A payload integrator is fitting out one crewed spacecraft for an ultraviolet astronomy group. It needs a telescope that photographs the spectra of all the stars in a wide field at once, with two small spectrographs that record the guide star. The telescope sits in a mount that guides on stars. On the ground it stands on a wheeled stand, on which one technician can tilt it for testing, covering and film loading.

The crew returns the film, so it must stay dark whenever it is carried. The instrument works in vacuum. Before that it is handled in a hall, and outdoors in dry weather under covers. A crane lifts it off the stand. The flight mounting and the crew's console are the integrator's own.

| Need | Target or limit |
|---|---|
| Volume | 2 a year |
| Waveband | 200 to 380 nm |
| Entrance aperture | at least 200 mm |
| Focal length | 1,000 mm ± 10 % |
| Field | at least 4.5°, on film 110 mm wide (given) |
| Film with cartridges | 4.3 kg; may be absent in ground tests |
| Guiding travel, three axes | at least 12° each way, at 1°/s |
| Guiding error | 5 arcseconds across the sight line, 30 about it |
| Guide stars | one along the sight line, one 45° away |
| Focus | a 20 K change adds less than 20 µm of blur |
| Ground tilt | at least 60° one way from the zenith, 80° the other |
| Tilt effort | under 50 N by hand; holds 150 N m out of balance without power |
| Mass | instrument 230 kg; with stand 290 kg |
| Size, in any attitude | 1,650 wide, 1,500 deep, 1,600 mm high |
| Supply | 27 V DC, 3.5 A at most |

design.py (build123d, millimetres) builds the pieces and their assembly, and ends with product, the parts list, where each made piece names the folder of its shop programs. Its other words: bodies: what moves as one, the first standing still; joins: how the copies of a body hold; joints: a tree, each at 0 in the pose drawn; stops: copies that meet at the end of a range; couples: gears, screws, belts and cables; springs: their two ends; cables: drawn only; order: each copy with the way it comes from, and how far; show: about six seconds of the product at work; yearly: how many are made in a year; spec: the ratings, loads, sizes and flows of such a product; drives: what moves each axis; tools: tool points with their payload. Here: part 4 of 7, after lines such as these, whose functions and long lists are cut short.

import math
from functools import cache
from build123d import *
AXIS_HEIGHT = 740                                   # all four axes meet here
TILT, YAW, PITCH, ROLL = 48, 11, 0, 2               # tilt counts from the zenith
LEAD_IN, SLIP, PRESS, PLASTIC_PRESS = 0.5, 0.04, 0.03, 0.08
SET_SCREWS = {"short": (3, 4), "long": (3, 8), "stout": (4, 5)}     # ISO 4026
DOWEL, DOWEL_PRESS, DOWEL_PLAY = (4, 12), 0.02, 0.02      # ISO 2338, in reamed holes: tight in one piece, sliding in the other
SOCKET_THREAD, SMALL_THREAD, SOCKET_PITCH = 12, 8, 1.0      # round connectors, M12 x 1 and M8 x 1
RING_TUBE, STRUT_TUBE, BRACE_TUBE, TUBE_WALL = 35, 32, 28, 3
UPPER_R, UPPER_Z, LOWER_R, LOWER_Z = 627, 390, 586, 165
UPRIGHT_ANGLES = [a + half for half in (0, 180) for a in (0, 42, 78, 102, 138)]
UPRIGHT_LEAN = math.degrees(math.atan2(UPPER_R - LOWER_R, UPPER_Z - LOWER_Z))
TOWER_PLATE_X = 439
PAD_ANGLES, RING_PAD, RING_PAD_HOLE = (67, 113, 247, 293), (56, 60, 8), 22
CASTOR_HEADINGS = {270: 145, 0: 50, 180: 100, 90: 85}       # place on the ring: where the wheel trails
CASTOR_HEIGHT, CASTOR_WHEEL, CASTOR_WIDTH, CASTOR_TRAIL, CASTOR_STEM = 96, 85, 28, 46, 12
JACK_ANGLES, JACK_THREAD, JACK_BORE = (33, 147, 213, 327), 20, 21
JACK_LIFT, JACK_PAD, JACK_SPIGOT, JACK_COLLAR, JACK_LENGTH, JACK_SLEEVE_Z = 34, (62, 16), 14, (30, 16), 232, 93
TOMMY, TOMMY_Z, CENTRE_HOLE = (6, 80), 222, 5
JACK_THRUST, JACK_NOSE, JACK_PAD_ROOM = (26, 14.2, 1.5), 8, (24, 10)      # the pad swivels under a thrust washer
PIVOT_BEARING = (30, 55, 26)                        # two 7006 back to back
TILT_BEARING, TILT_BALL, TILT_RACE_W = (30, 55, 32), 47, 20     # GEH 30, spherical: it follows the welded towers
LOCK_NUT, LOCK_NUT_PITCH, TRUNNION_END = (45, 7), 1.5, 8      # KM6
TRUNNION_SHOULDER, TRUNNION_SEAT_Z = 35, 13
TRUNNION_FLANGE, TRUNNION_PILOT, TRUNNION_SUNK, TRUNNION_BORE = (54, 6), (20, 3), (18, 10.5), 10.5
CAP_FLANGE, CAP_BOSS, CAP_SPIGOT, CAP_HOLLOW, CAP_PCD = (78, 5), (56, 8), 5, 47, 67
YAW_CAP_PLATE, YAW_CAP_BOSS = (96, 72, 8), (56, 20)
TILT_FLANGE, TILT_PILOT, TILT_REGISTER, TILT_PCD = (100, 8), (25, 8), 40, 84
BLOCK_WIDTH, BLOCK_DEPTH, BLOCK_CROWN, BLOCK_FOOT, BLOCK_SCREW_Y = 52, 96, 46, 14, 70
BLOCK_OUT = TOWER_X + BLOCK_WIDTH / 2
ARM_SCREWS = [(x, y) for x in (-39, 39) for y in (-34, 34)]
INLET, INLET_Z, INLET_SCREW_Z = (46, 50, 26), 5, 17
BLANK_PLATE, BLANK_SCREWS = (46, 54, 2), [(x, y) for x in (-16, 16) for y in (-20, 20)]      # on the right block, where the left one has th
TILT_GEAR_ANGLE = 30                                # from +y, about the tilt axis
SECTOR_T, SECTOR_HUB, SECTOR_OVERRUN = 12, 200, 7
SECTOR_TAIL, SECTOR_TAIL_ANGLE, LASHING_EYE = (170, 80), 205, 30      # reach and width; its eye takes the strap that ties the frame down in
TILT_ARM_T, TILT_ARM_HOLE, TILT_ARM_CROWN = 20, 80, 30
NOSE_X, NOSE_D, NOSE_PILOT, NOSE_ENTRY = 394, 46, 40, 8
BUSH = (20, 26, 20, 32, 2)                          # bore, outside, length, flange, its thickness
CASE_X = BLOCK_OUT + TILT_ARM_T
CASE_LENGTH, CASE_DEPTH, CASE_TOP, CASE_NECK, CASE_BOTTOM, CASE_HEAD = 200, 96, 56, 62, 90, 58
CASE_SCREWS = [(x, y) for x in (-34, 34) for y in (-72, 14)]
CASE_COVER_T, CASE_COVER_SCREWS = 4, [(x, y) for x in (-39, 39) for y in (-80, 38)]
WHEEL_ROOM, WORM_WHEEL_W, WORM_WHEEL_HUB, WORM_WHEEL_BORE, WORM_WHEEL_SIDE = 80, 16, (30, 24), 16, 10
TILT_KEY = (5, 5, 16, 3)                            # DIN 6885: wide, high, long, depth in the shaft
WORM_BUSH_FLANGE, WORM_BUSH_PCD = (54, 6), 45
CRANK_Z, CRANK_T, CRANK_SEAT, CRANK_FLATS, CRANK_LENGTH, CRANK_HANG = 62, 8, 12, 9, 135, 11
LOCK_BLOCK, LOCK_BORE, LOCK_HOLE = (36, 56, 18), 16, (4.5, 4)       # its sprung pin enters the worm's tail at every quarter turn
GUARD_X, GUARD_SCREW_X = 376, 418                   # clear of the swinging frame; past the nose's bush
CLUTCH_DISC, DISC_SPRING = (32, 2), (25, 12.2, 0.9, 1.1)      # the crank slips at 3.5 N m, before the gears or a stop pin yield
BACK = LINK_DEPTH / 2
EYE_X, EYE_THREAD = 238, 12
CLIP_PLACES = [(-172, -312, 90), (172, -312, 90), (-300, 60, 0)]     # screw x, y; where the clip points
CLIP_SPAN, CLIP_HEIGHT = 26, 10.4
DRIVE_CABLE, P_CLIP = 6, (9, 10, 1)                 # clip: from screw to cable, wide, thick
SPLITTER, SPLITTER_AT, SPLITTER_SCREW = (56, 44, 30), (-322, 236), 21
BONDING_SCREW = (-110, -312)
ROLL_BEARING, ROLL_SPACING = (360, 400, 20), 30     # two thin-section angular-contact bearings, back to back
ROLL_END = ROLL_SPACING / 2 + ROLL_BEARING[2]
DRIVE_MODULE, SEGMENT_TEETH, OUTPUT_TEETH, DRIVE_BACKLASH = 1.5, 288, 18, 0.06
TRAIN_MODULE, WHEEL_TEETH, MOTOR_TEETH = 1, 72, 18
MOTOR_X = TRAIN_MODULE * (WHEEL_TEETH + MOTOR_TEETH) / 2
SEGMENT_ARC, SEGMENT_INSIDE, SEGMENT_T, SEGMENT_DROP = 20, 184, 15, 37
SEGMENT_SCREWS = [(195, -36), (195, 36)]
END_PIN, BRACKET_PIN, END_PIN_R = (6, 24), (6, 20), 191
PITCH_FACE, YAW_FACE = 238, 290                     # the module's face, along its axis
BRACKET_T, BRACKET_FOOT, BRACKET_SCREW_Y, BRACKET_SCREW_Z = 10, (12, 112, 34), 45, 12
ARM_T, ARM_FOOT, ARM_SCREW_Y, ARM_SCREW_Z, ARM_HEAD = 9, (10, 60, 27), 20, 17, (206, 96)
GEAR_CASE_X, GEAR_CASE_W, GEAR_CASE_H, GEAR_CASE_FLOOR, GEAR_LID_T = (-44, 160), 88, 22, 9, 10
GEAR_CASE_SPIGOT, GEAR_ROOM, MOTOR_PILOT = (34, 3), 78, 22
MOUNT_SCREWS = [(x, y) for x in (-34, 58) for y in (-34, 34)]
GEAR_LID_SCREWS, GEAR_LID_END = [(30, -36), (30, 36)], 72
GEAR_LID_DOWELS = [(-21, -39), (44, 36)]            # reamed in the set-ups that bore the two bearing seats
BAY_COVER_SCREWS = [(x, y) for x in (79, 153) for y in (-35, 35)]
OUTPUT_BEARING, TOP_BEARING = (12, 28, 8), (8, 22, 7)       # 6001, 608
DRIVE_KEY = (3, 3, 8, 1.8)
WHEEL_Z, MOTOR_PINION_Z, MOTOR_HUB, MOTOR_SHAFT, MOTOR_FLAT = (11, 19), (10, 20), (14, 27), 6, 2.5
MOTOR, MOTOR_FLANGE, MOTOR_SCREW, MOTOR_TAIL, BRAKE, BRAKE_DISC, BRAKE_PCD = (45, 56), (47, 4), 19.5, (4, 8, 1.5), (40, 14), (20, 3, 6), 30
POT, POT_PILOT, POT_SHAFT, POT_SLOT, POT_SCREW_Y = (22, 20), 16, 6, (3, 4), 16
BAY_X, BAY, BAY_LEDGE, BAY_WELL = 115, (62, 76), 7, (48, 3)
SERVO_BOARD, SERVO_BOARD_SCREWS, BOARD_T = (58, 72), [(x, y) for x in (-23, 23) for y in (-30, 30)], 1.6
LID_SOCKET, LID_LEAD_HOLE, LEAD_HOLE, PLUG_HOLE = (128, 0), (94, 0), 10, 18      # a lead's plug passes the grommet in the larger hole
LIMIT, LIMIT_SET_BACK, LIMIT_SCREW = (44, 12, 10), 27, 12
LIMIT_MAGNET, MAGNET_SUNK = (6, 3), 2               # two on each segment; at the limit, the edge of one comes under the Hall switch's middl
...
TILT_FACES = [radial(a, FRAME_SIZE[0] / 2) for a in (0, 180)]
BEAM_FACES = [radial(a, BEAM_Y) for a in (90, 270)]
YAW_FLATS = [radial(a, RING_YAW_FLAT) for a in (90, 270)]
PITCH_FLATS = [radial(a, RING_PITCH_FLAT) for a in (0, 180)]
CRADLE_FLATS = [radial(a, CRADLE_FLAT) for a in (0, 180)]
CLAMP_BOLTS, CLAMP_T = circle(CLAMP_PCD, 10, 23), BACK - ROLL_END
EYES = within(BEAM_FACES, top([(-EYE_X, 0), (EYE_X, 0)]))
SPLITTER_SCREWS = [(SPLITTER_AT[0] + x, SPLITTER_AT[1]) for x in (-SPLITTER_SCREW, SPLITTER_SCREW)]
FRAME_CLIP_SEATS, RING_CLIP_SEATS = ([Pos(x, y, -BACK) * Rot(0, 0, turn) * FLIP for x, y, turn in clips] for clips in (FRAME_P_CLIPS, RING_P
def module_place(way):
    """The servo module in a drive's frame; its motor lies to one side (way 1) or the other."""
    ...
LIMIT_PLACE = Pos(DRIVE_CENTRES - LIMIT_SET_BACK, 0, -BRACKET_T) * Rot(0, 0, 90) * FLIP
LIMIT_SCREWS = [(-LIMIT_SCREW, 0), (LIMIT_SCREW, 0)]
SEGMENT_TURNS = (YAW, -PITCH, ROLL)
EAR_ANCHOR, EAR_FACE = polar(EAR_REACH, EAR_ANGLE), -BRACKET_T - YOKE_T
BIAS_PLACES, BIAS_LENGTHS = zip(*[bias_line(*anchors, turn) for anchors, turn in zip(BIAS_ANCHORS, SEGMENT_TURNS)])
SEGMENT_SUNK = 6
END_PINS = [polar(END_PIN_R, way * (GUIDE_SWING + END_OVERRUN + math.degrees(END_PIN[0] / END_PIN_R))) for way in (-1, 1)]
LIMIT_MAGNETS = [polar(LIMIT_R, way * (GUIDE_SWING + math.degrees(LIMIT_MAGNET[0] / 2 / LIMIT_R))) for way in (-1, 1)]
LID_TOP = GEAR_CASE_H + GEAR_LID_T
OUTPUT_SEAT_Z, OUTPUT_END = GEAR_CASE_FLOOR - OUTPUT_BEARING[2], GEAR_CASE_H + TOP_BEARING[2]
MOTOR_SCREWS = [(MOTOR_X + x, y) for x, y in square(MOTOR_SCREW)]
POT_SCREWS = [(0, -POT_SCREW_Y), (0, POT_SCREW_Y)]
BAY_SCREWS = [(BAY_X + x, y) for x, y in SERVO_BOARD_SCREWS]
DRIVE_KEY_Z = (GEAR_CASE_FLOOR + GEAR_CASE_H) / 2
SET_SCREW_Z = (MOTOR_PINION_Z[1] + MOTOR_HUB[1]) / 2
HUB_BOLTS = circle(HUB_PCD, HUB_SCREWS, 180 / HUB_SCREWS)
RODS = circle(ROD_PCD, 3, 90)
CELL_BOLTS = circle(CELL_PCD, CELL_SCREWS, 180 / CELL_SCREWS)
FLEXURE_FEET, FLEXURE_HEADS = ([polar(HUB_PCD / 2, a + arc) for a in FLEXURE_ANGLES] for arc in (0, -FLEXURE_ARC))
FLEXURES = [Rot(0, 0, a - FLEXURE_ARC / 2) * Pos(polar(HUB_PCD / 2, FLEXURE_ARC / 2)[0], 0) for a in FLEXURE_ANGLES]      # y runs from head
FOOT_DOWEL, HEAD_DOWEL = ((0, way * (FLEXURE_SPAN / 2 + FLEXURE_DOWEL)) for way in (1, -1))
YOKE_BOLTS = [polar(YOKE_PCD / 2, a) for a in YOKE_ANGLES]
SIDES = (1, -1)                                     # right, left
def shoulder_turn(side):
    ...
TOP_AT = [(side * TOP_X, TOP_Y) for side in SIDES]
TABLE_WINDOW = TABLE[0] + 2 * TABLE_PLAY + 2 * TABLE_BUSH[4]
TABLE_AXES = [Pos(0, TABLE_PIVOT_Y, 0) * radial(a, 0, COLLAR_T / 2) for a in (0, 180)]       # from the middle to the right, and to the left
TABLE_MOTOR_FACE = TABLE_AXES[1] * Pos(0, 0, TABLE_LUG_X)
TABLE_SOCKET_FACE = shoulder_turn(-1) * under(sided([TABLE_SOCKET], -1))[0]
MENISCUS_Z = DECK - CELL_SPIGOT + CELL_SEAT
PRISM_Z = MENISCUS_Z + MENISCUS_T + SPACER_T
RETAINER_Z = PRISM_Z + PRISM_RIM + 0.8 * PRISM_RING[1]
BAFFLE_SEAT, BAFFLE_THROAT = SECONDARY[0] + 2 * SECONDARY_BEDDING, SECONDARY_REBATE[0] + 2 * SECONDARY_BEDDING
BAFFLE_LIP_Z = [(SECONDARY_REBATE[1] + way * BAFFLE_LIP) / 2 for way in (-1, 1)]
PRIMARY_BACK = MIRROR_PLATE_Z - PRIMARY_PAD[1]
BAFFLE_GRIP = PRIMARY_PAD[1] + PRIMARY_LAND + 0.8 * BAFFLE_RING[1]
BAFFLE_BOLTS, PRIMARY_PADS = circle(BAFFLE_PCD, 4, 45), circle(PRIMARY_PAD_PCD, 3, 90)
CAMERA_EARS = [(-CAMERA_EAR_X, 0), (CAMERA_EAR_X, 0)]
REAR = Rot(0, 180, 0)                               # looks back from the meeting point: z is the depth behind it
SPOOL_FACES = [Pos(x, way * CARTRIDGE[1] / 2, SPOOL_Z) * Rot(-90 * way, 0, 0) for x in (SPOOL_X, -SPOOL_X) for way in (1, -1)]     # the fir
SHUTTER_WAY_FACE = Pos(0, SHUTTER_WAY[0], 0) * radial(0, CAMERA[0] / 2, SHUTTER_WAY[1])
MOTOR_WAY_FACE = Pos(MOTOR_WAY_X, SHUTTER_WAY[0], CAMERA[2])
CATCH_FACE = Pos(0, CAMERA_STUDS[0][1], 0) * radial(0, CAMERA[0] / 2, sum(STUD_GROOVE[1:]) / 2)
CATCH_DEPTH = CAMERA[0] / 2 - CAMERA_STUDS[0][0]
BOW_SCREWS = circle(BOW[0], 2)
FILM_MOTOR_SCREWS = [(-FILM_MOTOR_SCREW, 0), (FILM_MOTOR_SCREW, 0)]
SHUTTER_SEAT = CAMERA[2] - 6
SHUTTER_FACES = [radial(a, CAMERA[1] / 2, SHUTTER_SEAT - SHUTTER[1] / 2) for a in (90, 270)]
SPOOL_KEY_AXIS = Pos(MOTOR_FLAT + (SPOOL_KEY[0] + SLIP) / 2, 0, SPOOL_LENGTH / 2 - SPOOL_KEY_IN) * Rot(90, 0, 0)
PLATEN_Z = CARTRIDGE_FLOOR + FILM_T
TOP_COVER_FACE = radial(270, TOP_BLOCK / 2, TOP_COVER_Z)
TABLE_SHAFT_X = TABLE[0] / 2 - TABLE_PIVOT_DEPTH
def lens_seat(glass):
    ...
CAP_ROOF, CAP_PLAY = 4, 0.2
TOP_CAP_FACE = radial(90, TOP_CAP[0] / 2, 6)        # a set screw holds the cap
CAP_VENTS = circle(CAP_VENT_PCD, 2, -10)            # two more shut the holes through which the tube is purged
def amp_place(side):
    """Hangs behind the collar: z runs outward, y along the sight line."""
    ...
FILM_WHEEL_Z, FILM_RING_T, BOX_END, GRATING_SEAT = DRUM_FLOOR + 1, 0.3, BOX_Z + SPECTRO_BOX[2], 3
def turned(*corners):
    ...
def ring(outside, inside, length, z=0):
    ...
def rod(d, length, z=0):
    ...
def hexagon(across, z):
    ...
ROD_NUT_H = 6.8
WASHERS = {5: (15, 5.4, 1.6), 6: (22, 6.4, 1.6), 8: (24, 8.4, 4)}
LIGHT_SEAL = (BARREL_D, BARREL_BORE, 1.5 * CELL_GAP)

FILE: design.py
@cache
def make_disc_spring():
    """DIN 2093, as it is pressed."""
    outside, inside, thick, high = DISC_SPRING
    return turned((outside, 0), (outside, thick), (inside + 1, high), (inside, high), (inside, high - thick), (outside - 1, 0))


@cache
def make_spring_anchor(groove=ANCHOR_REACH):
    """The spring's hook lies in the groove."""
    d, head = ANCHOR_D, groove + BIAS_SPRING[0] / 2 + 0.2
    with BuildPart() as part:
        add(turned((0, -ANCHOR_THREAD), (d, -ANCHOR_THREAD, 0.5), (d, groove - 1), (d - 1, groove - 1), (d - 1, groove + 1), (d, groove + 1),
                   (d, head), (d + 3, head), (d + 3, head + 2, 0.5), (0, head + 2)))
        extrude(hexagon(8, 0), 4)
    return part.part


@cache
def make_pin(size):
    return rod(*size)


@cache
def make_key(key):
    """DIN 6885 A; z runs outward from the keyway's floor."""
    with BuildPart() as part:
        with BuildSketch():
            SlotOverall(key[2] + key[0], key[0], rotation=90)
        extrude(amount=key[1])
    return part.part


def race_split(bearing):
    return bearing[0] + 0.32 * (bearing[1] - bearing[0])


@cache
def make_inner_race(bearing):
    return ring(race_split(bearing), bearing[0], bearing[2])


@cache
def make_outer_race(bearing):
    return ring(bearing[1], race_split(bearing) + 0.6, bearing[2])


@cache
def make_tilt_ball():
    bore, outside, wide = TILT_BEARING
    with BuildPart() as part:
        extrude(annulus(outside, bore), wide / 2, both=True)
        Sphere(TILT_BALL / 2, mode=Mode.INTERSECT)
    return part.part


@cache
def make_tilt_race():
    with BuildPart() as part:
        Cylinder(TILT_BEARING[1] / 2, TILT_RACE_W)
        Sphere(TILT_BALL / 2 + 0.05, mode=Mode.SUBTRACT)
    return part.part


@cache
def make_lock_nut():
    (d, high), bore = LOCK_NUT, PIVOT_BEARING[0]
    with BuildPart() as part:
        revolve(half_section((bore, 0), (d - 7, 0), (d, 2), (d, high), (bore, high)), Axis.Z)
        with PolarLocations(d / 2, 4):
            Box(4, 5, high, align=UP, mode=Mode.SUBTRACT)
    return part.part


@cache
def make_bush(size=BUSH, play=0):
    bore, outside, length, flange, thick = size
    return turned((bore + play, thick - length), (outside, thick - length, LEAD_IN), (outside, 0), (flange, 0), (flange, thick), (bore + play, thick))


@cache
def make_lifting_eye():
    """DIN 580, M12."""
    with BuildPart() as part:
        revolve(half_section((0, -20), (EYE_THREAD, -20, 1), (EYE_THREAD, 0), (30, 0), (30, 5), (16, 11), (0, 11)), Axis.Z)
        with Locations(Pos(0, 0, 27) * Rot(90, 0, 0)):
            Torus(21, 6)
    return part.part


CASTOR_CROWN = CASTOR_HEIGHT - 10


@cache
def make_castor_stem():
    return turned((0, CASTOR_CROWN - 0.8), (22, CASTOR_CROWN - 0.8), (22, CASTOR_CROWN - 0.1), (14, CASTOR_CROWN - 0.1), (14, CASTOR_CROWN + 4.1), (48, CASTOR_CROWN + 4.1),
                  (48, CASTOR_HEIGHT, 2), (CASTOR_STEM, CASTOR_HEIGHT), (CASTOR_STEM, CASTOR_HEIGHT + 20, 1), (0, CASTOR_HEIGHT + 20))


@cache
def make_castor_fork():
    inside, hub = CASTOR_WIDTH / 2 + 2, (CASTOR_TRAIL, CASTOR_WHEEL / 2)
    with BuildPart() as part:
        with BuildSketch(Plane.XZ):
            add(outline([(-26, CASTOR_CROWN + 4), (-26, CASTOR_CROWN - 12), (hub[0] - 6, hub[1] - 20), (hub[0] + 22, hub[1] - 4), (30, CASTOR_CROWN + 4)], 3))
        extrude(amount=inside + 3, both=True)
        with Locations((0, 0, CASTOR_CROWN)):
            Box(CASTOR_WHEEL * 2, 2 * inside, CASTOR_HEIGHT, align=DOWN, mode=Mode.SUBTRACT)
        drill(under(CENTRE, CASTOR_CROWN), 14.1, 4)
        with Locations(Pos(hub[0], 0, hub[1]) * Rot(90, 0, 0)):
            Cylinder(5, 2 * inside + 14)
    return part.part


@cache
def make_castor_wheel():
    half, hub = CASTOR_WIDTH / 2, CASTOR_WIDTH / 2 + 1.9
    side = [(10.1, hub), (24, hub), (24, half - 4), (CASTOR_WHEEL - 22, half - 4), (CASTOR_WHEEL - 18, half), (CASTOR_WHEEL, half, 4)]
    return turned(*[(c[0], -c[1], *c[2:]) for c in side], *side[::-1])


@cache
def make_servo_motor():
    """Gearhead, motor and tachometer in one case."""
    (d, length), (side, thick) = MOTOR, MOTOR_FLANGE
    with BuildPart() as part:
        revolve(half_section((MOTOR_SHAFT + 0.1, -3), (MOTOR_PILOT - SLIP, -3), (MOTOR_PILOT - SLIP, 0), (d, 0), (d, 26), (d - 2, 26), (d - 2, 28), (d, 28),
                             (d, length, 1), (MOTOR_TAIL[0] + 0.1, length), (MOTOR_TAIL[0] + 0.1, 12), (10.1, 12), (10.1, 7.9), (MOTOR_SHAFT + 0.1, 7.9)), Axis.Z)
        extrude(plate(side, side, 3), thick)
        drill(under(CENTRE), MOTOR_SHAFT + 0.1, thick)
        clear(under(square(MOTOR_SCREW)), 3, thick)
        drill(top(circle(BRAKE_PCD, 2), length), 3, 8)
    return part.part


@cache
def make_servo_shaft():
    tip = MOTOR_PINION_Z[0] - LID_TOP
    with BuildPart() as part:
        revolve(half_section((0, tip), (MOTOR_SHAFT, tip, 0.3), (MOTOR_SHAFT, 8), (10, 8), (10, 11.9), (MOTOR_TAIL[0], 11.9),
                             (MOTOR_TAIL[0], MOTOR[1] + MOTOR_TAIL[1], 0.3), (0, MOTOR[1] + MOTOR_TAIL[1])), Axis.Z)
        with Locations((MOTOR_FLAT, 0, tip)):
            Box(MOTOR_SHAFT, MOTOR_SHAFT, 18, align=(Align.MIN, Align.CENTER, Align.MIN), mode=Mode.SUBTRACT)
        with Locations((MOTOR_TAIL[2], 0, MOTOR[1] + 1)):
            Box(MOTOR_SHAFT, MOTOR_SHAFT, MOTOR_TAIL[1], align=(Align.MIN, Align.CENTER, Align.MIN), mode=Mode.SUBTRACT)
    return part.part


@cache
def make_brake():
    d, high = BRAKE
    with BuildPart() as part:
        room, low, top_side = BRAKE_DISC[0] + 0.2, BRAKE_DISC[1] - 0.1, BRAKE_DISC[2] + 0.1
        revolve(half_section((8, 0), (d, 0, 0.3), (d, high, 0.3), (0, high), (0, high - 4), (8, high - 4), (8, top_side), (room, top_side), (room, low), (8, low)), Axis.Z)
        clear(top(circle(BRAKE_PCD, 2), high), 3, high, 3)
    return part.part


@cache
def make_brake_disc():
    """Slides on the flat of the motor's tail shaft."""
    d, low, high = BRAKE_DISC
    with BuildPart() as part:
        add(ring(d, MOTOR_TAIL[0] + SLIP, high - low, low))
        with Locations((MOTOR_TAIL[2] + SLIP / 2, 0, low)):
            Box(MOTOR_TAIL[0], MOTOR_TAIL[0], high - low, align=(Align.MIN, Align.CENTER, Align.MIN))
    return part.part


@cache
def make_potentiometer():
    d, high = POT
    with BuildPart() as part:
        revolve(half_section((POT_SHAFT + 0.1, -2), (POT_PILOT - 0.1, -2), (POT_PILOT - 0.1, 0), (d, 0), (d, high, 1), (0, high), (0, 9), (8.1, 9), (8.1, 5), (POT_SHAFT + 0.1, 5)), Axis.Z)
        extrude(plate(10, 2 * POT_SCREW_Y + 9, 4), 2)
        drill(under(CENTRE), POT_SHAFT + 0.1, 2)
        clear(under(POT_SCREWS), 3, 2)
    return part.part


@cache
def make_potentiometer_shaft():
    shoulder = OUTPUT_END + 0.5 - LID_TOP
    with BuildPart() as part:
        add(turned((0, shoulder - POT_SLOT[1]), (POT_SHAFT, shoulder - POT_SLOT[1]), (POT_SHAFT, 5.1), (8, 5.1), (8, 8.9), (0, 8.9)))
        flats(POT_SLOT[0], shoulder - POT_SLOT[1], shoulder)
    return part.part


@cache
def make_limit_switch():
    with BuildPart() as part:
        extrude(plate(*LIMIT[:2], 2), LIMIT[2])
        clear(top(LIMIT_SCREWS, LIMIT[2]), 3, LIMIT[2], 3.5)
    return part.part


PLUG_LENGTH, PLUG_THREAD, SMALL_PLUG_THREAD = 30, 8, 6


@cache
def make_connector():
    """A keyed panel socket with its plug in it."""
    with BuildPart() as part:
        revolve(half_section((0, -PLUG_THREAD), (SOCKET_THREAD, -PLUG_THREAD), (SOCKET_THREAD, 0), (13, 0), (13, 6), (16, 6, 0.5), (16, 17, 0.5), (14, 17),
                             (14, PLUG_LENGTH, 1.5), (0, PLUG_LENGTH)), Axis.Z)
        extrude(hexagon(14, 0), 3)
    return part.part


@cache
def make_small_connector():
    with BuildPart() as part:
        revolve(half_section((0, -SMALL_PLUG_THREAD), (SMALL_THREAD, -SMALL_PLUG_THREAD), (SMALL_THREAD, 0), (9, 0), (9, 6), (10.5, 6, 0.5), (10.5, 17, 0.5), (9, 17),
                             (9, PLUG_LENGTH, 1), (0, PLUG_LENGTH)), Axis.Z)
        extrude(hexagon(10, 0), 3)
    return part.part


CATCH_HEAD = 5


@cache
def make_catch():
    (d, length), bore = CATCH_THREAD, CATCH_PIN + 0.1
    low, high = 2 - length, 4 - length + CATCH_STROKE
    with BuildPart() as part:
        revolve(half_section((bore, -length), (d, -length, 0.5), (d, 0), (bore, 0), (bore, high), (bore + 1.5, high), (bore + 1.5, low), (bore, low)), Axis.Z)
        extrude(hexagon(10, 0), CATCH_HEAD)
        drill(under(CENTRE), bore, CATCH_HEAD)
    return part.part


@cache
def make_catch_pin():
    d, tip, low = CATCH_PIN, STUD_GROOVE[0] / 2 + 0.2 - CATCH_DEPTH, 2 - CATCH_THREAD[1]
    return turned((0, tip), (d, tip, 0.3), (d, low), (d + 1.5, low), (d + 1.5, low + 2), (d, low + 2), (d, CATCH_HEAD), (10, CATCH_HEAD), (10, CATCH_HEAD + 7),
                  (16, CATCH_HEAD + 9), (16, CATCH_HEAD + 13, 1.5), (0, CATCH_HEAD + 13))


@cache
def make_bow_handle():
    span, high, bar = BOW
    with BuildPart() as part:
        with BuildLine(Plane.XZ):
            FilletPolyline((-span / 2, 0), (-span / 2, high), (span / 2, high), (span / 2, 0), radius=1.5 * bar)
        with BuildSketch(), Locations((-span / 2, 0)):
            Circle(bar / 2)
        sweep()
        drill(under(BOW_SCREWS), 5, 12)
    return part.part


@cache
def make_purge_valve():
    return turned((0, -10), (SOCKET_THREAD, -10), (SOCKET_THREAD, 0), (20, 0), (20, 22), (26, 22, 1), (26, 44, 2), (14, 44), (14, 72), (26, 72, 1), (26, 84, 3), (0, 84))


@cache
def make_thermostat():
    return turned((0, -10), (SOCKET_THREAD, -10), (SOCKET_THREAD, 0), (36, 0, 1), (36, 30, 3), (14, 30), (14, 38, 2), (0, 38))


@cache
def make_earthing_post():
    return turned((0, -RING_PAD[2]), (8, -RING_PAD[2], 0.5), (8, 0), (12, 0), (12, 30), (18, 30, 1), (18, 40, 2), (0, 40))


def screwed_box(size, screws):
    with BuildPart() as part:
        extrude(plate(*size[:2], 4), size[2])
        chamfer(part.edges().group_by(Axis.Z)[-1], 2)
        clear(top(screws, size[2]), 4, size[2], size[2] - 6)
    return part.part


@cache
def make_inlet():
    return screwed_box(INLET, INLET_SCREWS)


@cache
def make_splitter():
    return screwed_box(SPLITTER, [(x - SPLITTER_AT[0], 0) for x, _ in SPLITTER_SCREWS])


@cache
def make_cable_clip():
    """Its tongue reaches along -x over the bundles."""
    near, far, high = -8, -8 - CLIP_SPAN, CLIP_HEIGHT
    with BuildPart() as part:
        extrude(outline([(6, 0), (6, 2), (near + 2, 2), (near + 2, high + 2), (far - 2, high + 2), (far - 2, 0), (far, 0), (far, high), (near, high), (near, 0)],
                        plane=Plane.XZ), 7, both=True)
        clear(under(CENTRE), 4, 2)
    return part.part


P_CLIP_EYE = (P_CLIP[0], DRIVE_CABLE / 2 + P_CLIP[2])


@cache
def make_p_clip():
    """The cable runs along y."""
    reach, wide, thick = P_CLIP
    with BuildPart() as part:
        with BuildSketch(Plane.XZ):
            with Locations((-wide / 2, 0)):
                Rectangle(wide / 2 + reach, thick, align=Align.MIN)
            with Locations(P_CLIP_EYE):
                RectangleRounded(DRIVE_CABLE + 2 * thick, DRIVE_CABLE + 2 * thick, DRIVE_CABLE / 2)
                Circle(DRIVE_CABLE / 2, mode=Mode.SUBTRACT)
        extrude(amount=wide / 2, both=True)
        clear(under(CENTRE), 4, thick)
    return part.part


@cache
def make_grommet(hole):
    bore, shank = 0.8 * hole, hole + 0.2
    return turned((bore, -4), (shank, -4, LEAD_IN), (shank, 0), (hole + 3, 0), (hole + 3, 1.5, LEAD_IN), (bore, 1.5))


SLEEVE_LENGTH = STEM_FLANGE[1] - STEM_NIP


@cache
def make_neck_sleeve():
    (d, bore), (collar, thick), end = NECK_SLEEVE, SLEEVE_COLLAR, SLEEVE_LENGTH
    return turned((bore, 0), (d, 0), (d, end), (collar, end), (collar, end + thick), (bore, end + thick))


@cache
def make_board_spacer():
    return ring(BOARD_SPACER[0], 3.2, BOARD_SPACER[1])


@cache
def make_film_motor():
    d, length = FILM_MOTOR
    with BuildPart() as part:
        revolve(half_section((6.1, -2), (FILM_MOTOR_PILOT - 0.1, -2), (FILM_MOTOR_PILOT - 0.1, 0), (d, 0), (d, length - 1, 1), (0, length - 1), (0, 9), (10.1, 9), (10.1, 5), (6.1, 5)), Axis.Z)
        extrude(plate(2 * FILM_MOTOR_SCREW + 8, 12, 4), 2)
        drill(under(CENTRE), 6.1, 2)
        clear(under(FILM_MOTOR_SCREWS), 3, 2)
    return part.part


@cache
def make_film_motor_shaft():
    d, length = FILM_MOTOR_SHAFT
    with BuildPart() as part:
        add(turned((0, -length), (d - 0.02, -length, 0.3), (d - 0.02, 5.1), (10, 5.1), (10, 8.9), (0, 8.9)))
        with Locations((MOTOR_FLAT, 0, -length)):
            Box(d, d, length / 2, align=(Align.MIN, Align.CENTER, Align.MIN), mode=Mode.SUBTRACT)
    return part.part


TABLE_OUTPUT_Z = (1, 8, 16, TABLE_GEAR[2] - 8)       # its one end, its wheel's two sides, and its other end


@cache
def make_table_motor():
    """z runs along the hollow output; the motor hangs on the worm, toward -y."""
    (length, width, thick), (d, long), (_, low, high, end) = TABLE_GEAR, TABLE_MOTOR, TABLE_OUTPUT_Z
    hub, wheel = (size + 0.1 for size in TABLE_OUTPUT)
    with BuildPart() as part:
        extrude(plate(length, width, 4, (TABLE_GEAR_SHIFT, 0)), thick)
        with Locations(Pos(TABLE_WORM, 0, 0) * radial(270, width / 2, thick / 2)):
            Cylinder(d / 2, long, align=UP)
        revolve(half_section((0, 0), (hub, 0), (hub, low - 0.1), (wheel, low - 0.1), (wheel, high + 0.1), (hub, high + 0.1), (hub, end + 1), (0, end + 1)), Axis.Z, mode=Mode.SUBTRACT)
        clear(under(TABLE_MOTOR_SCREWS), 5, thick)
    return part.part


@cache
def make_table_motor_output():
    (hub, wheel), (start, low, high, end) = TABLE_OUTPUT, TABLE_OUTPUT_Z
    with BuildPart() as part:
        add(turned((0, start), (hub, start), (hub, low), (wheel, low), (wheel, high), (hub, high), (hub, end), (0, end)))
        with BuildSketch():
            Circle((TABLE_PIVOT[0] + SLIP) / 2)
            Rectangle(hub, TABLE_FLATS[0] + SLIP, mode=Mode.INTERSECT)
        extrude(amount=end, mode=Mode.SUBTRACT)
    return part.part


@cache
def make_film():
    wrap = SPOOL_D + 2 * FILM_PLAY
    with BuildPart() as part:
        with BuildSketch(Plane.XZ):
            SlotCenterToCenter(2 * SPOOL_X, wrap + 2 * FILM_T)
            SlotCenterToCenter(2 * SPOOL_X, wrap, mode=Mode.SUBTRACT)
            Rectangle(2 * SPOOL_X - 20, wrap, align=(Align.CENTER, Align.MIN), mode=Mode.SUBTRACT)
        extrude(amount=FILM_WIDTH / 2, both=True)
    return part.part


@cache
def make_film_ring():
    return ring(*FILM_RING, FILM_RING_T)


@cache
def make_shutter():
    return ring(SHUTTER[0], GATE - 2, SHUTTER[1])


def sag(radius, r):
    return radius - math.sqrt(radius ** 2 - r ** 2)


def optic(d, hole, back, front):
    """Glass between two faces, each (z at the rim, z at the hole, flat land at the rim, at the hole)."""
    with BuildPart() as part:
        with BuildSketch(Plane.XZ):
            with BuildLine():
                for rim, middle, outer_land, inner_land in (back, front):
                    a, b = (hole / 2 + inner_land, middle), (d / 2 - outer_land, rim)
                    if rim == middle:
                        Line((hole / 2, rim), (d / 2, rim))
                        continue
                    r = (a[0] + b[0]) / 2
                    bow = ((b[0] ** 2 - a[0] ** 2) / (rim - middle) + (rim - middle)) / 2
                    ThreePointArc(a, (r, middle + math.copysign(sag(abs(bow), r) - sag(abs(bow), a[0]), bow)), b)
                    for p, q in ((a, (hole / 2, middle)), (b, (d / 2, rim))):
                        if p != q:
                            Line(p, q)
                Line((d / 2, back[0]), (d / 2, front[0]))
                Line((hole / 2, back[1]), (hole / 2, front[1]))
            make_face()
        revolve(axis=Axis.Z)
    return part.part


MENISCUS_LAND = (OPTIC_D - APERTURE) / 2
MENISCUS_BULGE = round(sag(MENISCUS_R[1], APERTURE / 2) - sag(MENISCUS_R[1], SECONDARY[0] / 2), 1)


@cache
def make_meniscus():
    """Hollow toward the sky; a flat on its back carries the secondary, and a hole centres it."""
    with BuildPart() as part:
        add(optic(OPTIC_D, 0, (0, -MENISCUS_BULGE, MENISCUS_LAND, SECONDARY[0] / 2), (MENISCUS_T, MENISCUS_T - sag(MENISCUS_R[0], APERTURE / 2), MENISCUS_LAND, 0)))
        seat(under(CENTRE, -MENISCUS_BULGE), SECONDARY_STUB[0], SECONDARY_STUB[1] + 1)
    return part.part


def convex(size, radius):
    d, high = size
    return optic(d, 0, (0, 0, 0, 0), (high - math.copysign(sag(abs(radius), d / 2), radius), high, 0, 0))


@cache
def make_secondary():
    with BuildPart() as part:
        add(convex(SECONDARY, SECONDARY_R))
        extrude(annulus(SECONDARY[0], SECONDARY_REBATE[0]), SECONDARY_REBATE[1], mode=Mode.SUBTRACT)
        Cylinder((SECONDARY_STUB[0] - SLIP) / 2, SECONDARY_STUB[1], align=DOWN)
    return part.part


@cache
def make_secondary_bedding():
    glass, metal, lip, step = SECONDARY[0] + SLIP, BAFFLE_SEAT - SLIP, BAFFLE_LIP_Z[1], SECONDARY_REBATE[1]
    return turned((BAFFLE_THROAT, lip), (metal, lip), (metal, SECONDARY_GRIP), (glass, SECONDARY_GRIP), (glass, step), (BAFFLE_THROAT, step))


@cache
def make_primary():
    d, high = PRIMARY
    return optic(d, PRIMARY_HOLE, (0, 0, 0, 0), (high, round(BAFFLE_GRIP, 1) - 0.8 * BAFFLE_RING[1] - PRIMARY_PAD[1], 0, (BAFFLE_COLLAR[0] + 2 - PRIMARY_HOLE) / 2))


@cache
def make_lens(size, focus):
    return convex(size, (CROWN_GLASS - 1) * focus)


@cache
def make_spectrograph_mirror():
    (d, high), radius, hole = SPECTRO_MIRROR, SPECTRO_RADII[0], STEM_TUBE[0] + GLUE_GAP
    return optic(d, hole, (0, 0, 0, 0), (high, high - sag(radius, d / 2) + sag(radius, hole / 2), 0, 0))


@cache
def make_spectrograph_secondary():
    return convex(SPECTRO_SECONDARY, SPECTRO_RADII[1])


def wedge(d, middle, angle):
    with BuildPart() as part:
        Cylinder(d / 2, 2 * middle, align=UP)
        split(bisect_by=Plane(Pos(0, 0, middle) * Rot(angle, 0, 0)), keep=Keep.BOTTOM)
    return part.part


@cache
def make_prism():
    """Its rim is ground parallel, for the retainer."""
    with BuildPart() as part:
        add(wedge(APERTURE + 2, PRISM_T, PRISM_WEDGE))
        Cylinder(OPTIC_D / 2, PRISM_RIM, align=UP)
    return part.part


@cache
def make_grating():
    return wedge(GRATING[0], GRATING[1] - 3, PRISM_WEDGE)


@cache
def make_sight_wedge():
    return wedge(*SIGHT_WEDGE, SIGHT_OFFSET / (CROWN_GLASS - 1))


@cache
def make_lens_bedding(glass):
    """Poured while three shims centre the glass on its ledge."""
    return ring(lens_seat(glass) - SLIP, glass[0] + SLIP, min(LENS_GRIP, glass[1]))


@cache
def make_wedge_bedding():
    """A PTFE strip, drawn out once the silicone has cured, leaves a way through which the room behind the wedge breathes."""
    with BuildPart() as part:
        add(make_lens_bedding(SIGHT_WEDGE))
        with Locations((SIGHT_WEDGE[0] / 2, 0)):
            Box(4 * LENS_BEDDING, BEDDING_WAY, LENS_GRIP, align=UP, mode=Mode.SUBTRACT)
    return part.part


@cache
def make_fold_mirror():
    """Its silvered slope looks along +x and +z."""
    half = FOLD_MIRROR / 2
    with BuildPart() as part:
        extrude(outline([(-half, 0), (half, 0), (half, 3), (-half, FOLD_MIRROR + 3)], plane=Plane.XZ), half, both=True)
    return part.part


@cache
def make_o_ring(size):
    with BuildPart() as part:
        Torus(sum(size) / 2, size[1] / 2)
    return part.part


@cache
def make_chopper():
    with BuildPart() as part:
        extrude(annulus(CHOPPER[0], 14), CHOPPER[1])
        drill(under([(WIRE_WAY_R + 2.5, 0)]), 6, CHOPPER[1])
    return part.part


@cache
def make_cylinder(size):
    return rod(*size)


@cache
def make_supply():
    side, length = SUPPLY
    with BuildPart() as part:
        extrude(plate(side, side, 2), length)
    return part.part


# ---------------------------------------------------------------- where everything stands
PIVOT = Pos(0, 0, AXIS_HEIGHT)
FRAME = PIVOT * Rot(TILT, 0, 0)
RING = FRAME * Rot(0, YAW, 0)
CRADLE = RING * Rot(PITCH, 0, 0)
BARREL = CRADLE * Rot(0, 0, ROLL)
AT = {}                                             # piece: the places of its copies
SCREWS, GRUBS = {}, {}                              # piece: size and length, of cap screws and of set screws


def place(name, frames, places=(Pos(),)):
    AT.setdefault(name, []).extend(within(frames, places))


def screws(name, size, length, frames, places):
    SCREWS[name] = size, length
    place(name, frames, places)


def set_screws(name, kind, frames, faces, depth):
    """Their tips lie that deep under the faces."""
    GRUBS[name] = SET_SCREWS[kind]
    place(name, frames, within(faces, [Pos(0, 0, GRUBS[name][1] - depth)]))


def up(z):
    return Pos(0, 0, z)


def turns(angles):
    return [Rot(0, 0, a) for a in angles]


# Stand
STAND, TOWERS = [Pos()], turns((0, 180))
JACKS = within(turns(JACK_ANGLES), [Pos(LOWER_R, 0, 0)])
CASTORS = [Pos(*polar(LOWER_R, a)) * Rot(0, 0, heading) for a, heading in CASTOR_HEADINGS.items()]
JACK_TOP = JACK_LIFT + JACK_PAD[1] + JACK_THRUST[2]
place("Lower ring", turns((0, 180)), [up(LOWER_Z)])
place("Upper ring", STAND, [up(UPPER_Z)])
place("Upright", turns(UPRIGHT_ANGLES), [Pos(LOWER_R, 0, LOWER_Z) * Rot(0, UPRIGHT_LEAN, 0)])
place("Left-hand leg", TOWERS, [LEGS[1].place])
place("Right-hand leg", TOWERS, [LEGS[-1].place])
place("Brace", TOWERS, [BRACE.place])
place("Tower plate", TOWERS, [Pos(TOWER_PLATE_X, 0, TOWER_UNDERSIDE)])
place("Ring pad", turns(PAD_ANGLES), [Pos(LOWER_R - 6, 0, LOWER_Z - RING_TUBE / 2 - RING_PAD[2])])
place("Earthing post", AT["Ring pad"][2:3], [Pos(-RING_PAD_HOLE, 0, RING_PAD[2])])
place("Castor socket", turns(sorted(CASTOR_HEADINGS)), [Pos(LOWER_R, 0, LOWER_Z)])
place("Jack sleeve", JACKS, [up(LOWER_Z)])
place("Jack screw", JACKS, [up(JACK_TOP)])
place("Jack pad", JACKS, [up(JACK_LIFT)])
place("Thrust washer", JACKS, [up(JACK_TOP - JACK_THRUST[2])])
place("Pad washer", JACKS, under(CENTRE, JACK_TOP - JACK_NOSE))
screws("Pad screw", 6, 12, AT["Pad washer"], [up(WASHERS[6][2])])
place("Tommy bar", JACKS[-1:], [radial(0, -TOMMY[1] / 2, JACK_TOP + TOMMY_Z)])
place("Castor stem", CASTORS)
place("Pale castor fork", CASTORS[::3])
place("Red castor fork", CASTORS[1:3])
CASTOR_AXLE = Pos(CASTOR_TRAIL, 0, CASTOR_WHEEL / 2) * Rot(90, 0, 0)
place("Pale castor wheel", CASTORS[::3], [CASTOR_AXLE])
place("Dark castor wheel", CASTORS[1:3], [CASTOR_AXLE])

# Tilt axis: right, left
BLOCKS = within([PIVOT], [radial(a, BLOCK_OUT) for a in (0, 180)])
TILT_PADS = within([FRAME], TILT_FACES)
place("Trunnion block", BLOCKS)
place("Block washer", BLOCKS, BLOCK_FEET)
screws("Block screw", 8, 30, AT["Block washer"], [up(WASHERS[8][2])])
place("Tilt inner race", TILT_PADS, [up(TILT_SEAT_Z + TILT_BEARING[2] / 2)])
place("Tilt outer race", BLOCKS, [up(-BLOCK_WIDTH / 2)])
place("Tilt cap", BLOCKS)
place("Tilt trunnion", TILT_PADS)
place("Tilt sector", TILT_PADS[:1], [up(TILT_FLANGE[1])])
place("Sector tail", AT["Tilt sector"], turns([SECTOR_TAIL_ANGLE]))
place("Stop pin", TILT_PADS[:1], top(STOP_PINS, TILT_FLANGE[1]))
screws("Sector screw", 8, 35, TILT_PADS[:1], top(TILT_SCREWS, TILT_FLANGE[1] + SECTOR_T))
screws("Tilt trunnion screw", 8, 25, TILT_PADS[1:], top(TILT_SCREWS, TILT_FLANGE[1]))
place("Supply inlet", BLOCKS[1:], [INLET_FACE])
screws("Inlet screw", 4, 12, within(BLOCKS[1:], [INLET_FACE]), top(INLET_SCREWS, 6))
place("Blanking plate", BLOCKS[:1], [BLANK_FACE])
screws("Blanking plate screw", 4, 8, AT["Blanking plate"], top(BLANK_SCREWS, BLANK_PLATE[2]))

# Tilt gear; z is the product's x
TILT_GEAR = PIVOT * radial(0, 0) * Pos(*TILT_GEAR_AT)
CASE = TILT_GEAR * up(CASE_X)
TILT_SHAFT = TILT_GEAR * up(TILT_SHAFT_X) * Rot(0, 0, TILT_SHAFT_TURN)
WORM = CASE * WORM_AXIS * Rot(0, 0, WORM_TURN)
CRANK = WORM * Rot(0, 0, CRANK_TURN) * up(CRANK_Z)
WHEEL_END = WHEEL_SEAT_Z + WORM_WHEEL_HUB[1]
place("Tilt arm", BLOCKS[:1])
screws("Tilt arm screw", 6, 30, BLOCKS[:1], top(ARM_SCREWS, TILT_ARM_T))
place("Tilt nose", [TILT_GEAR], [up(NOSE_X)])
place("Mesh guard", [TILT_GEAR], [up(GUARD_X) * Rot(0, 0, TILT_GEAR_ANGLE)])
screws("Guard screw", 5, 25, AT["Mesh guard"], GUARD_FACES)
place("Tilt case", [CASE])
screws("Tilt case screw", 6, 30, [CASE], under(CASE_SCREWS, -TILT_ARM_T))
screws("Blanking screw", 6, 10, [CASE], CASE_PLUG_FACES)
place("Tilt bush", [TILT_GEAR * up(NOSE_X) * FLIP, CASE * up(WHEEL_FLOOR)])
place("Tilt shaft", [TILT_SHAFT])
place("Tilt key", [TILT_SHAFT], [radial(0, WORM_WHEEL_BORE / 2 - TILT_KEY[3], TILT_KEY_Z)])
place("Worm wheel", [TILT_SHAFT], [up(WHEEL_SEAT_Z + WORM_WHEEL_SIDE)])
place("Wheel washer", [TILT_SHAFT], [up(WHEEL_END)])
screws("Wheel screw", 6, 12, [TILT_SHAFT], [up(WHEEL_END + 1.6)])
place("Tilt cover", [CASE], [up(CASE_LENGTH)])
screws("Tilt cover screw", 4, 10, [CASE], top(CASE_COVER_SCREWS, CASE_LENGTH + CASE_COVER_T))
place("Worm", [WORM])
place("Worm bush", [CASE], WORM_FACES)
screws("Worm bush screw", 4, 12, within([CASE], WORM_FACES[:1]), top(WORM_BUSH_SCREWS, WORM_BUSH_FLANGE[1]))
place("Lock block", [CASE], [WORM_FACES[1] * up(WORM_BUSH_FLANGE[1])])
screws("Lock screw", 4, 30, AT["Lock block"], top(WORM_BUSH_SCREWS, LOCK_BLOCK[2]))       # these hold the rear bush too
place("Worm catch", AT["Lock block"], [LOCK_FACE])
place("Worm catch pin", AT["Worm catch"], [up(CATCH_STROKE)])       # held out, as for cranking
place("Crank", [CRANK])
place("Clutch disc", [CRANK], [up(-CLUTCH_DISC[1]), up(CRANK_T)])
place("Disc spring", [CRANK], [up(CRANK_T + CLUTCH_DISC[1])])
place("Crank washer", [WORM], [up(CLUTCH_END)])
screws("Crank screw", 5, 12, [WORM], [up(CLUTCH_END + 1.6)])
place("Crank handle", [CRANK], [Pos(CRANK_LENGTH, 0, CRANK_T)])
place("Handle screw", AT["Crank handle"])

# Frames and their pivots: tilt, yaw, pitch, two of each
GUIDE_PADS = within([RING], YAW_FLATS) + within([CRADLE], CRADLE_FLATS)
PIVOT_SEATS = within(GUIDE_PADS, [up(TRUNNION_SEAT_Z)])
CAP_FACES = BLOCKS + within([RING], PITCH_FLATS)
place("Outer frame", [FRAME])
place("Inner ring", [RING])
place("Roll cradle", [CRADLE])
place("Trunnion", GUIDE_PADS)
screws("Trunnion screw", 10, 60, GUIDE_PADS, [up(TRUNNION_LENGTH - TRUNNION_SUNK[1])])
place("Pivot inner race", PIVOT_SEATS)
place("Pivot outer race", PIVOT_SEATS)
place("Lock nut", TILT_PADS, [up(TILT_SEAT_Z + TILT_BEARING[2])])
place("Lock nut", PIVOT_SEATS, [up(PIVOT_BEARING[2])])
place("Bearing cap", [RING], PITCH_FLATS)
screws("Cap screw", 4, 12, CAP_FACES, top(CAP_SCREWS, CAP_FLANGE[1]))
place("Yaw cap", [FRAME], BEAM_FACES)
screws("Yaw cap screw", 4, 16, within([FRAME], BEAM_FACES), top(CAP_SCREWS, YAW_CAP_PLATE[2]))
place("Lifting eye", [FRAME], EYES)
CLIPS = [FRAME * Pos(x, y, BACK) * Rot(0, 0, turn) for x, y, turn in CLIP_PLACES]
place("Cable clip", CLIPS)
screws("Clip screw", 4, 8, CLIPS, [up(2)])
place("P-clip", within([FRAME], FRAME_CLIP_SEATS) + within([RING], RING_CLIP_SEATS))
screws("P-clip screw", 4, 8, AT["P-clip"], [up(P_CLIP[2])])
place("Harness splitter", [FRAME], [Pos(*SPLITTER_AT, BACK)])
screws("Splitter screw", 4, 12, [FRAME], top(SPLITTER_SCREWS, BACK + 6))
screws("Bonding screw", 4, 6, [FRAME], top([BONDING_SCREW], BACK))

# Drives: yaw, pitch, roll
DRIVES = [FRAME * YAW_AXIS * up(YAW_FACE), RING * PITCH_AXIS * up(PITCH_FACE), BARREL * ROLL_AXIS * up(ROLL_FACE)]
MODULE_WAYS = (1, 1, -1)
SEGMENT_FRAMES = [drive * Rot(0, 0, turn) for drive, turn in zip(DRIVES, SEGMENT_TURNS)]
MODULES = [drive * module_place(way) for drive, way in zip(DRIVES, MODULE_WAYS)]
OUTPUT_TURNS = [meshing(SEGMENT_TEETH, turn, OUTPUT_TEETH, 0) + 90 * way for turn, way in zip(SEGMENT_TURNS, MODULE_WAYS)]
OUTPUTS = [module * Rot(0, 0, turn) for module, turn in zip(MODULES, OUTPUT_TURNS)]
ROTORS = [module * Pos(MOTOR_X, 0, 0) * Rot(0, 0, meshing(WHEEL_TEETH, turn, MOTOR_TEETH, 0)) for module, turn in zip(MODULES, OUTPUT_TURNS)]
MOTORS = within(MODULES, [Pos(MOTOR_X, 0, LID_TOP)])
place("Drive bracket", DRIVES[:2])
screws("Bracket screw", 6, 25, DRIVES[:2], within(BRACKET_FEET, [up(BRACKET_FOOT[0])]))
place("Roll bracket", DRIVES[2:])
screws("Roll bracket screw", 6, 20, DRIVES[2:], top(ROLL_BRACKET_SCREWS))
place("Segment arm", SEGMENT_FRAMES[:2])
screws("Segment arm screw", 6, 25, SEGMENT_FRAMES[:2], within(ARM_FEET, [up(ARM_FOOT[0])]))
place("Roll post", [CRADLE * ROLL_AXIS])
screws("Roll post screw", 6, 25, [CRADLE * ROLL_AXIS], within(POST_FEET, [up(ARM_FOOT[0])]))
place("Segment", SEGMENT_FRAMES, [up(-SEGMENT_DROP)])
screws("Segment screw", 5, 16, SEGMENT_FRAMES, top(SEGMENT_SCREWS, SEGMENT_T - SEGMENT_DROP - SEGMENT_SUNK))
place("Bracket anchor", DRIVES[:2], under([BRACKET_ANCHOR], -BRACKET_T))
place("Arm anchor", SEGMENT_FRAMES[:2], top([ARM_ANCHOR], -SEGMENT_DROP))
place("Yaw spring", DRIVES[:1], BIAS_PLACES[:1])
place("Pitch spring", DRIVES[1:2], BIAS_PLACES[1:2])
place("Ear anchor", DRIVES[2:], under([EAR_ANCHOR], EAR_FACE))
place("Segment anchor", SEGMENT_FRAMES[2:], under([SEGMENT_ANCHOR], -SEGMENT_DROP))
place("Roll spring", DRIVES[2:], BIAS_PLACES[2:])
place("End pin", SEGMENT_FRAMES, top(END_PINS, -SEGMENT_DROP))
place("Limit magnet", SEGMENT_FRAMES, top(LIMIT_MAGNETS, SEGMENT_T - SEGMENT_DROP - MAGNET_SUNK))
place("Bracket pin", DRIVES, under([(END_PIN_R, 0)]))
place("Limit switch", DRIVES, [LIMIT_PLACE])
screws("Limit screw", 3, 12, within(DRIVES, [LIMIT_PLACE]), top(LIMIT_SCREWS, LIMIT[2] - 3.5))
place("Gear case", MODULES)
place("Gear lid dowel", MODULES, top(GEAR_LID_DOWELS, GEAR_CASE_H - DOWEL[1] / 2))
place("Output inner race", OUTPUTS, [up(OUTPUT_SEAT_Z)])
place("Output outer race", MODULES, [up(OUTPUT_SEAT_Z)])
place("Output pinion", OUTPUTS)
place("Drive key", OUTPUTS, [radial(0, OUTPUT_BEARING[0] / 2 - DRIVE_KEY[3], DRIVE_KEY_Z)])
place("Gear wheel", OUTPUTS)
place("Top inner race", OUTPUTS, [up(GEAR_CASE_H)])
place("Top outer race", MODULES, [up(GEAR_CASE_H)])
place("Servo board", MODULES, [Pos(BAY_X, 0, BAY_LEDGE)])
screws("Servo board screw", 3, 8, MODULES, top(BAY_SCREWS, BAY_LEDGE + BOARD_T))
place("Gear lid", MODULES, [up(GEAR_CASE_H)])
screws("Gear lid screw", 4, 16, MODULES, top(GEAR_LID_SCREWS, LID_TOP))
place("Bay cover", MODULES, [up(GEAR_CASE_H)])
screws("Bay cover screw", 4, 16, MODULES, top(BAY_COVER_SCREWS, LID_TOP))
screws("Module screw", 5, 40, MODULES, top(MOUNT_SCREWS, LID_TOP))
place("Servo motor", MOTORS)
place("Servo shaft", ROTORS, [up(LID_TOP)])
place("Motor pinion", ROTORS)
set_screws("Pinion set screw", "short", ROTORS, [radial(0, MOTOR_FLAT, SET_SCREW_Z)], 0)
screws("Motor screw", 3, 10, MODULES, top(MOTOR_SCREWS, LID_TOP + MOTOR_FLANGE[1]))
place("Brake", MOTORS, [up(MOTOR[1])])
place("Brake disc", ROTORS, [up(LID_TOP + MOTOR[1])])
screws("Brake screw", 3, 16, MOTORS, top(circle(BRAKE_PCD, 2), MOTOR[1] + BRAKE[1] - 3))
place("Potentiometer", MODULES, [up(LID_TOP)])
place("Potentiometer shaft", OUTPUTS, [up(LID_TOP)])
screws("Potentiometer screw", 3, 8, MODULES, top(POT_SCREWS, LID_TOP + 2))
place("Module connector", MODULES, top([LID_SOCKET], LID_TOP))
place("Large grommet", MODULES, top([LID_LEAD_HOLE], LID_TOP))

# Barrel
BEHIND = BARREL * REAR
ENDS = [BARREL, BEHIND]
FRONT_FACE = DECK + CELL_HEIGHT + FRONT_RING_T
LATCHES = within([BARREL * up(FRONT_FACE)], turns(LATCH_ANGLES))
place("Barrel hub", [BARREL])
place("Roll inner race", ENDS, [up(ROLL_SPACING / 2)])
place("Roll outer race", ENDS, [up(ROLL_SPACING / 2)])
place("Front clamp ring", [CRADLE], [up(ROLL_END)])
place("Rear clamp ring", [CRADLE], [up(-BACK)])
screws("Clamp ring screw", 4, 12, [CRADLE], top(CLAMP_BOLTS, BACK) + under(CLAMP_BOLTS, -BACK))
place("Hub flange", ENDS, [up(ROLL_END)])
screws("Hub screw", 6, 30, ENDS, top(HUB_BOLTS, ROLL_END + HUB_FLANGE[1]))
place("Front tube", [BARREL], [up(TUBE_START)])
place("Rear tube", [BEHIND], [up(TUBE_START)])
place("Rear flange", [BEHIND], [up(REAR_FLANGE_Z)])
place("Collar", [BARREL], [up(COLLAR_Z)])
place("Front cell", [BARREL], [up(DECK)])
place("Meniscus", [BARREL], [up(MENISCUS_Z)])
place("Secondary mirror", [BARREL], under(CENTRE, MENISCUS_Z - MENISCUS_BULGE))
place("Secondary baffle", AT["Secondary mirror"])
place("Secondary bedding", AT["Secondary mirror"])
place("Optic spacer", [BARREL], [up(MENISCUS_Z + MENISCUS_T)])
place("Objective prism", [BARREL], [up(PRISM_Z)])
place("Corrector bedding", [BARREL], [up(MENISCUS_Z)])
place("Prism ring", [BARREL], [up(RETAINER_Z - 0.4 * PRISM_RING[1])])
place("Retainer", [BARREL], [up(RETAINER_Z - PRISM_RING[1] / 2)])
place("Front ring", [BARREL], [up(DECK + CELL_HEIGHT)])
screws("Cell screw", 5, 60, [BARREL], top(CELL_BOLTS, FRONT_FACE - 5.5))
place("Main cover", [BARREL], [up(FRONT_FACE)])
place("Cover grip", [BARREL], [up(FRONT_FACE + COVER[1])])
screws("Grip screw", 6, 10, [BARREL], under(CENTRE, FRONT_FACE + COVER[1] - COVER_T))
place("Cover latch", LATCHES)
place("Latch screw", LATCHES, [Pos(CELL_PCD / 2, 0, COVER[1] + LATCH_LIP[1])])
place("Mirror plate", [BEHIND], [up(MIRROR_PLATE_Z)])
place("Invar rod", [BEHIND], top(RODS, -COLLAR_Z - ROD_ENTRY))
place("Rod nut", [BEHIND], top(RODS, MIRROR_PLATE_Z - ROD_NUT_H) + top(RODS, REAR_FACE))
place("Light seal", [BEHIND], [up(RIM_Z + (CELL_GAP - LIGHT_SEAL[2]) / 2)])
place("Flexure", within([BEHIND], FLEXURES), [up(RIM_Z)])
place("Flexure dowel", AT["Flexure"], under([HEAD_DOWEL], FLEXURE[1] + FLEXURE_DOWEL_DEPTH))
place("Flexure dowel", AT["Flexure"], top([FOOT_DOWEL], -FLEXURE_DOWEL_DEPTH))
screws("Flexure screw", 5, 12, [BEHIND], under(FLEXURE_HEADS, RIM_Z) + top(FLEXURE_FEET, RIM_Z + FLEXURE[1]))
place("Mirror pad", [BEHIND], under(PRIMARY_PADS, MIRROR_PLATE_Z))
place("Primary mirror", [BEHIND], under(CENTRE, PRIMARY_BACK))
place("Mirror ring", [BEHIND], under(CENTRE, MIRROR_PLATE_Z - round(BAFFLE_GRIP, 1) + 0.4 * BAFFLE_RING[1]))
place("Primary baffle", [BEHIND], under(CENTRE, MIRROR_PLATE_Z))
screws("Baffle screw", 4, 25, [BEHIND], top(BAFFLE_BOLTS, REAR_FACE))
place("Yoke spacer", [BEHIND], top(YOKE_BOLTS, YOKE_FOOT))
place("Rear yoke", [BEHIND], [up(YOKE_Z)])
screws("Yoke screw", 8, 65, [BEHIND], top(YOKE_BOLTS, YOKE_FACE))
STACKS = {"Short stud": (BEHIND, WEIGHTS_ABOVE), "Long stud": (BEHIND * Rot(0, 0, 180), WEIGHTS_BELOW)}
STUD_ENTRY, STUD_SPARE = YOKE_T, 15
STUD_LENGTHS = [STUD_ENTRY + count * WEIGHT_T + STUD_SPARE for _, count in STACKS.values()]
for stud, (stack, count) in STACKS.items():
    place("Trim weight", [stack], [up(YOKE_FACE + k * WEIGHT_T) for k in range(count)])
    place(stud, [stack], top(WEIGHT_STUDS, YOKE_FACE + count * WEIGHT_T + STUD_SPARE))
    place("Weight nut", [stack], top(WEIGHT_STUDS, YOKE_FACE + count * WEIGHT_T))

# Film camera
CAMERA_BASE = BEHIND * up(REAR_FACE)
CASSETTE = CAMERA_BASE * up(CAMERA[2])
SPOOL_ENDS = within([CASSETTE], SPOOL_FACES)
place("Camera stud", [CAMERA_BASE], top(CAMERA_STUDS))
place("Camera body", [CAMERA_BASE])
place("Shutter", [CAMERA_BASE], [up(SHUTTER_SEAT - SHUTTER[1])])
set_screws("Shutter set screw", "stout", [CAMERA_BASE], SHUTTER_FACES, (CAMERA[1] - SHUTTER[0]) / 2)
place("Camera connector", [CAMERA_BASE], [SHUTTER_WAY_FACE])
place("Grommet", [CAMERA_BASE], [MOTOR_WAY_FACE])
place("Catch", [CAMERA_BASE], [CATCH_FACE])
place("Catch pin", AT["Catch"])
screws("Camera screw", 4, 20, [CAMERA_BASE], under(CAMERA_SCREWS, CAMERA[2] / 2))
place("Cartridge", [CASSETTE])
place("Cartridge screw", [CASSETTE], top(CAMERA_EARS))
FLAT_UP = Rot(0, 0, -90)
SPOOLS = within(SPOOL_ENDS[::2], [up(-CARTRIDGE[1] / 2) * FLAT_UP])
place("Spool", SPOOLS)
place("Spool key", SPOOLS, [SPOOL_KEY_AXIS * up(-SPOOL_KEY[1] / 2)])
place("Spool pin", SPOOL_ENDS[1:])
place("Film", [CASSETTE], [Pos(0, 0, SPOOL_Z)])
place("Platen", [CASSETTE], [up(PLATEN_Z)])
place("Platen pin", [CASSETTE], [up(PLATEN_Z + PLATEN_PIN_Z)])
place("Platen spring", [CASSETTE], [up(PLATEN_Z + PLATEN_HUB[1])])
place("Cartridge lid", [CASSETTE], [up(CARTRIDGE[2])])
screws("Cartridge lid screw", 3, 10, [CASSETTE], top(CARTRIDGE_LID_SCREWS, CARTRIDGE[2] + CARTRIDGE_LID_T))
place("Bow handle", [CASSETTE], [up(CARTRIDGE[2] + CARTRIDGE_LID_T)])
screws("Bow screw", 5, 16, [CASSETTE], under(BOW_SCREWS, CARTRIDGE[2] - LID_REBATE))

# Star sensors: right, left
TOPS = [BARREL * Pos(*at, DECK) * Rot(0, 0, turn) for at, turn in zip(TOP_AT, (0, 180))]
POSTS = within(TOPS, [Pos((TOP_BLOCK + POST[0]) / 2, 0, 0)])
DETECTORS = within(TOPS, under(CENTRE, -COLLAR_T))
SHOULDERS = [BARREL * shoulder_turn(side) * up(DECK) for side in SIDES]
HOODS = [frame * Pos(SENSOR_U, side * HOOD_V, SHOULDER_H) for frame, side in zip(SHOULDERS, SIDES)]
CANS = [frame * Pos(SENSOR_U, side * CAN_V, SHOULDER_H) for frame, side in zip(SHOULDERS, SIDES)]
HOOD_CAPS = [hood * up(HOOD[1] + CAP_ROOF - HOOD_CAP[1]) * Rot(0, 0, turn) for hood, turn in zip(HOODS, HOOD_CAP_TURNS)]
AMPS = [BARREL * shoulder_turn(side) * amp_place(side) for side in SIDES]
SENSOR_ROOMS = DETECTORS + within(CANS, [up(-SENSOR_SPIGOT)])
TOP_MOUTH = TOP_BLOCK_H + TOP_TUBE[1]
place("Sensor table", [BARREL], [up(COLLAR_Z)])
TABLE_ENDS = within(AT["Sensor table"], TABLE_AXES)
place("Table bush", TABLE_ENDS, under(CENTRE, TABLE_WINDOW / 2))
place("Table pivot", TABLE_ENDS[:1], [up(TABLE_SHAFT_X)])
place("Table shaft", TABLE_ENDS[1:], [up(TABLE_SHAFT_X)])
place("Table pin", AT["Sensor table"], top([(-TABLE_PIN_X, TABLE_PIVOT_Y)]))
place("Table motor", AT["Collar"], [TABLE_MOTOR_FACE])
place("Table motor output", AT["Table motor"])
screws("Table motor screw", 5, 45, AT["Table motor"], top(TABLE_MOTOR_SCREWS, TABLE_GEAR[2]))
place("Table connector", AT["Collar"], [TABLE_SOCKET_FACE])
place("Top block", TOPS)
place("Top cover", TOPS[:1], [TOP_COVER_FACE])
screws("Top cover screw", 3, 12, AT["Top cover"], top(TOP_COVER_SCREWS, TOP_COVER[2] / 2))
place("Top tube", TOPS, [up(TOP_BLOCK_H)])
screws("Top tube screw", 4, 12, TOPS, top(square(TOP_SCREW), TOP_BLOCK_H + SENSOR_FLANGE_T))
place("Small objective", TOPS, [up(TOP_MOUTH - LENS_DEPTH)])
place("Small objective bedding", AT["Small objective"])
TOP_CAPS = within([BARREL], top(TOP_AT, DECK + TOP_MOUTH + CAP_ROOF - TOP_CAP[1]))
place("Top cap", TOP_CAPS)
set_screws("Cap set screw", "short", TOP_CAPS, [TOP_CAP_FACE], (TOP_CAP[0] - TOP_TUBE[0]) / 2)
screws("Cap vent screw", 3, 6, TOP_CAPS, top(CAP_VENTS, TOP_CAP[1]))
place("Alignment mirror", TOPS[:1], [up(TOP_MOUTH + CAP_ROOF - 1)])
place("Detector can", DETECTORS)
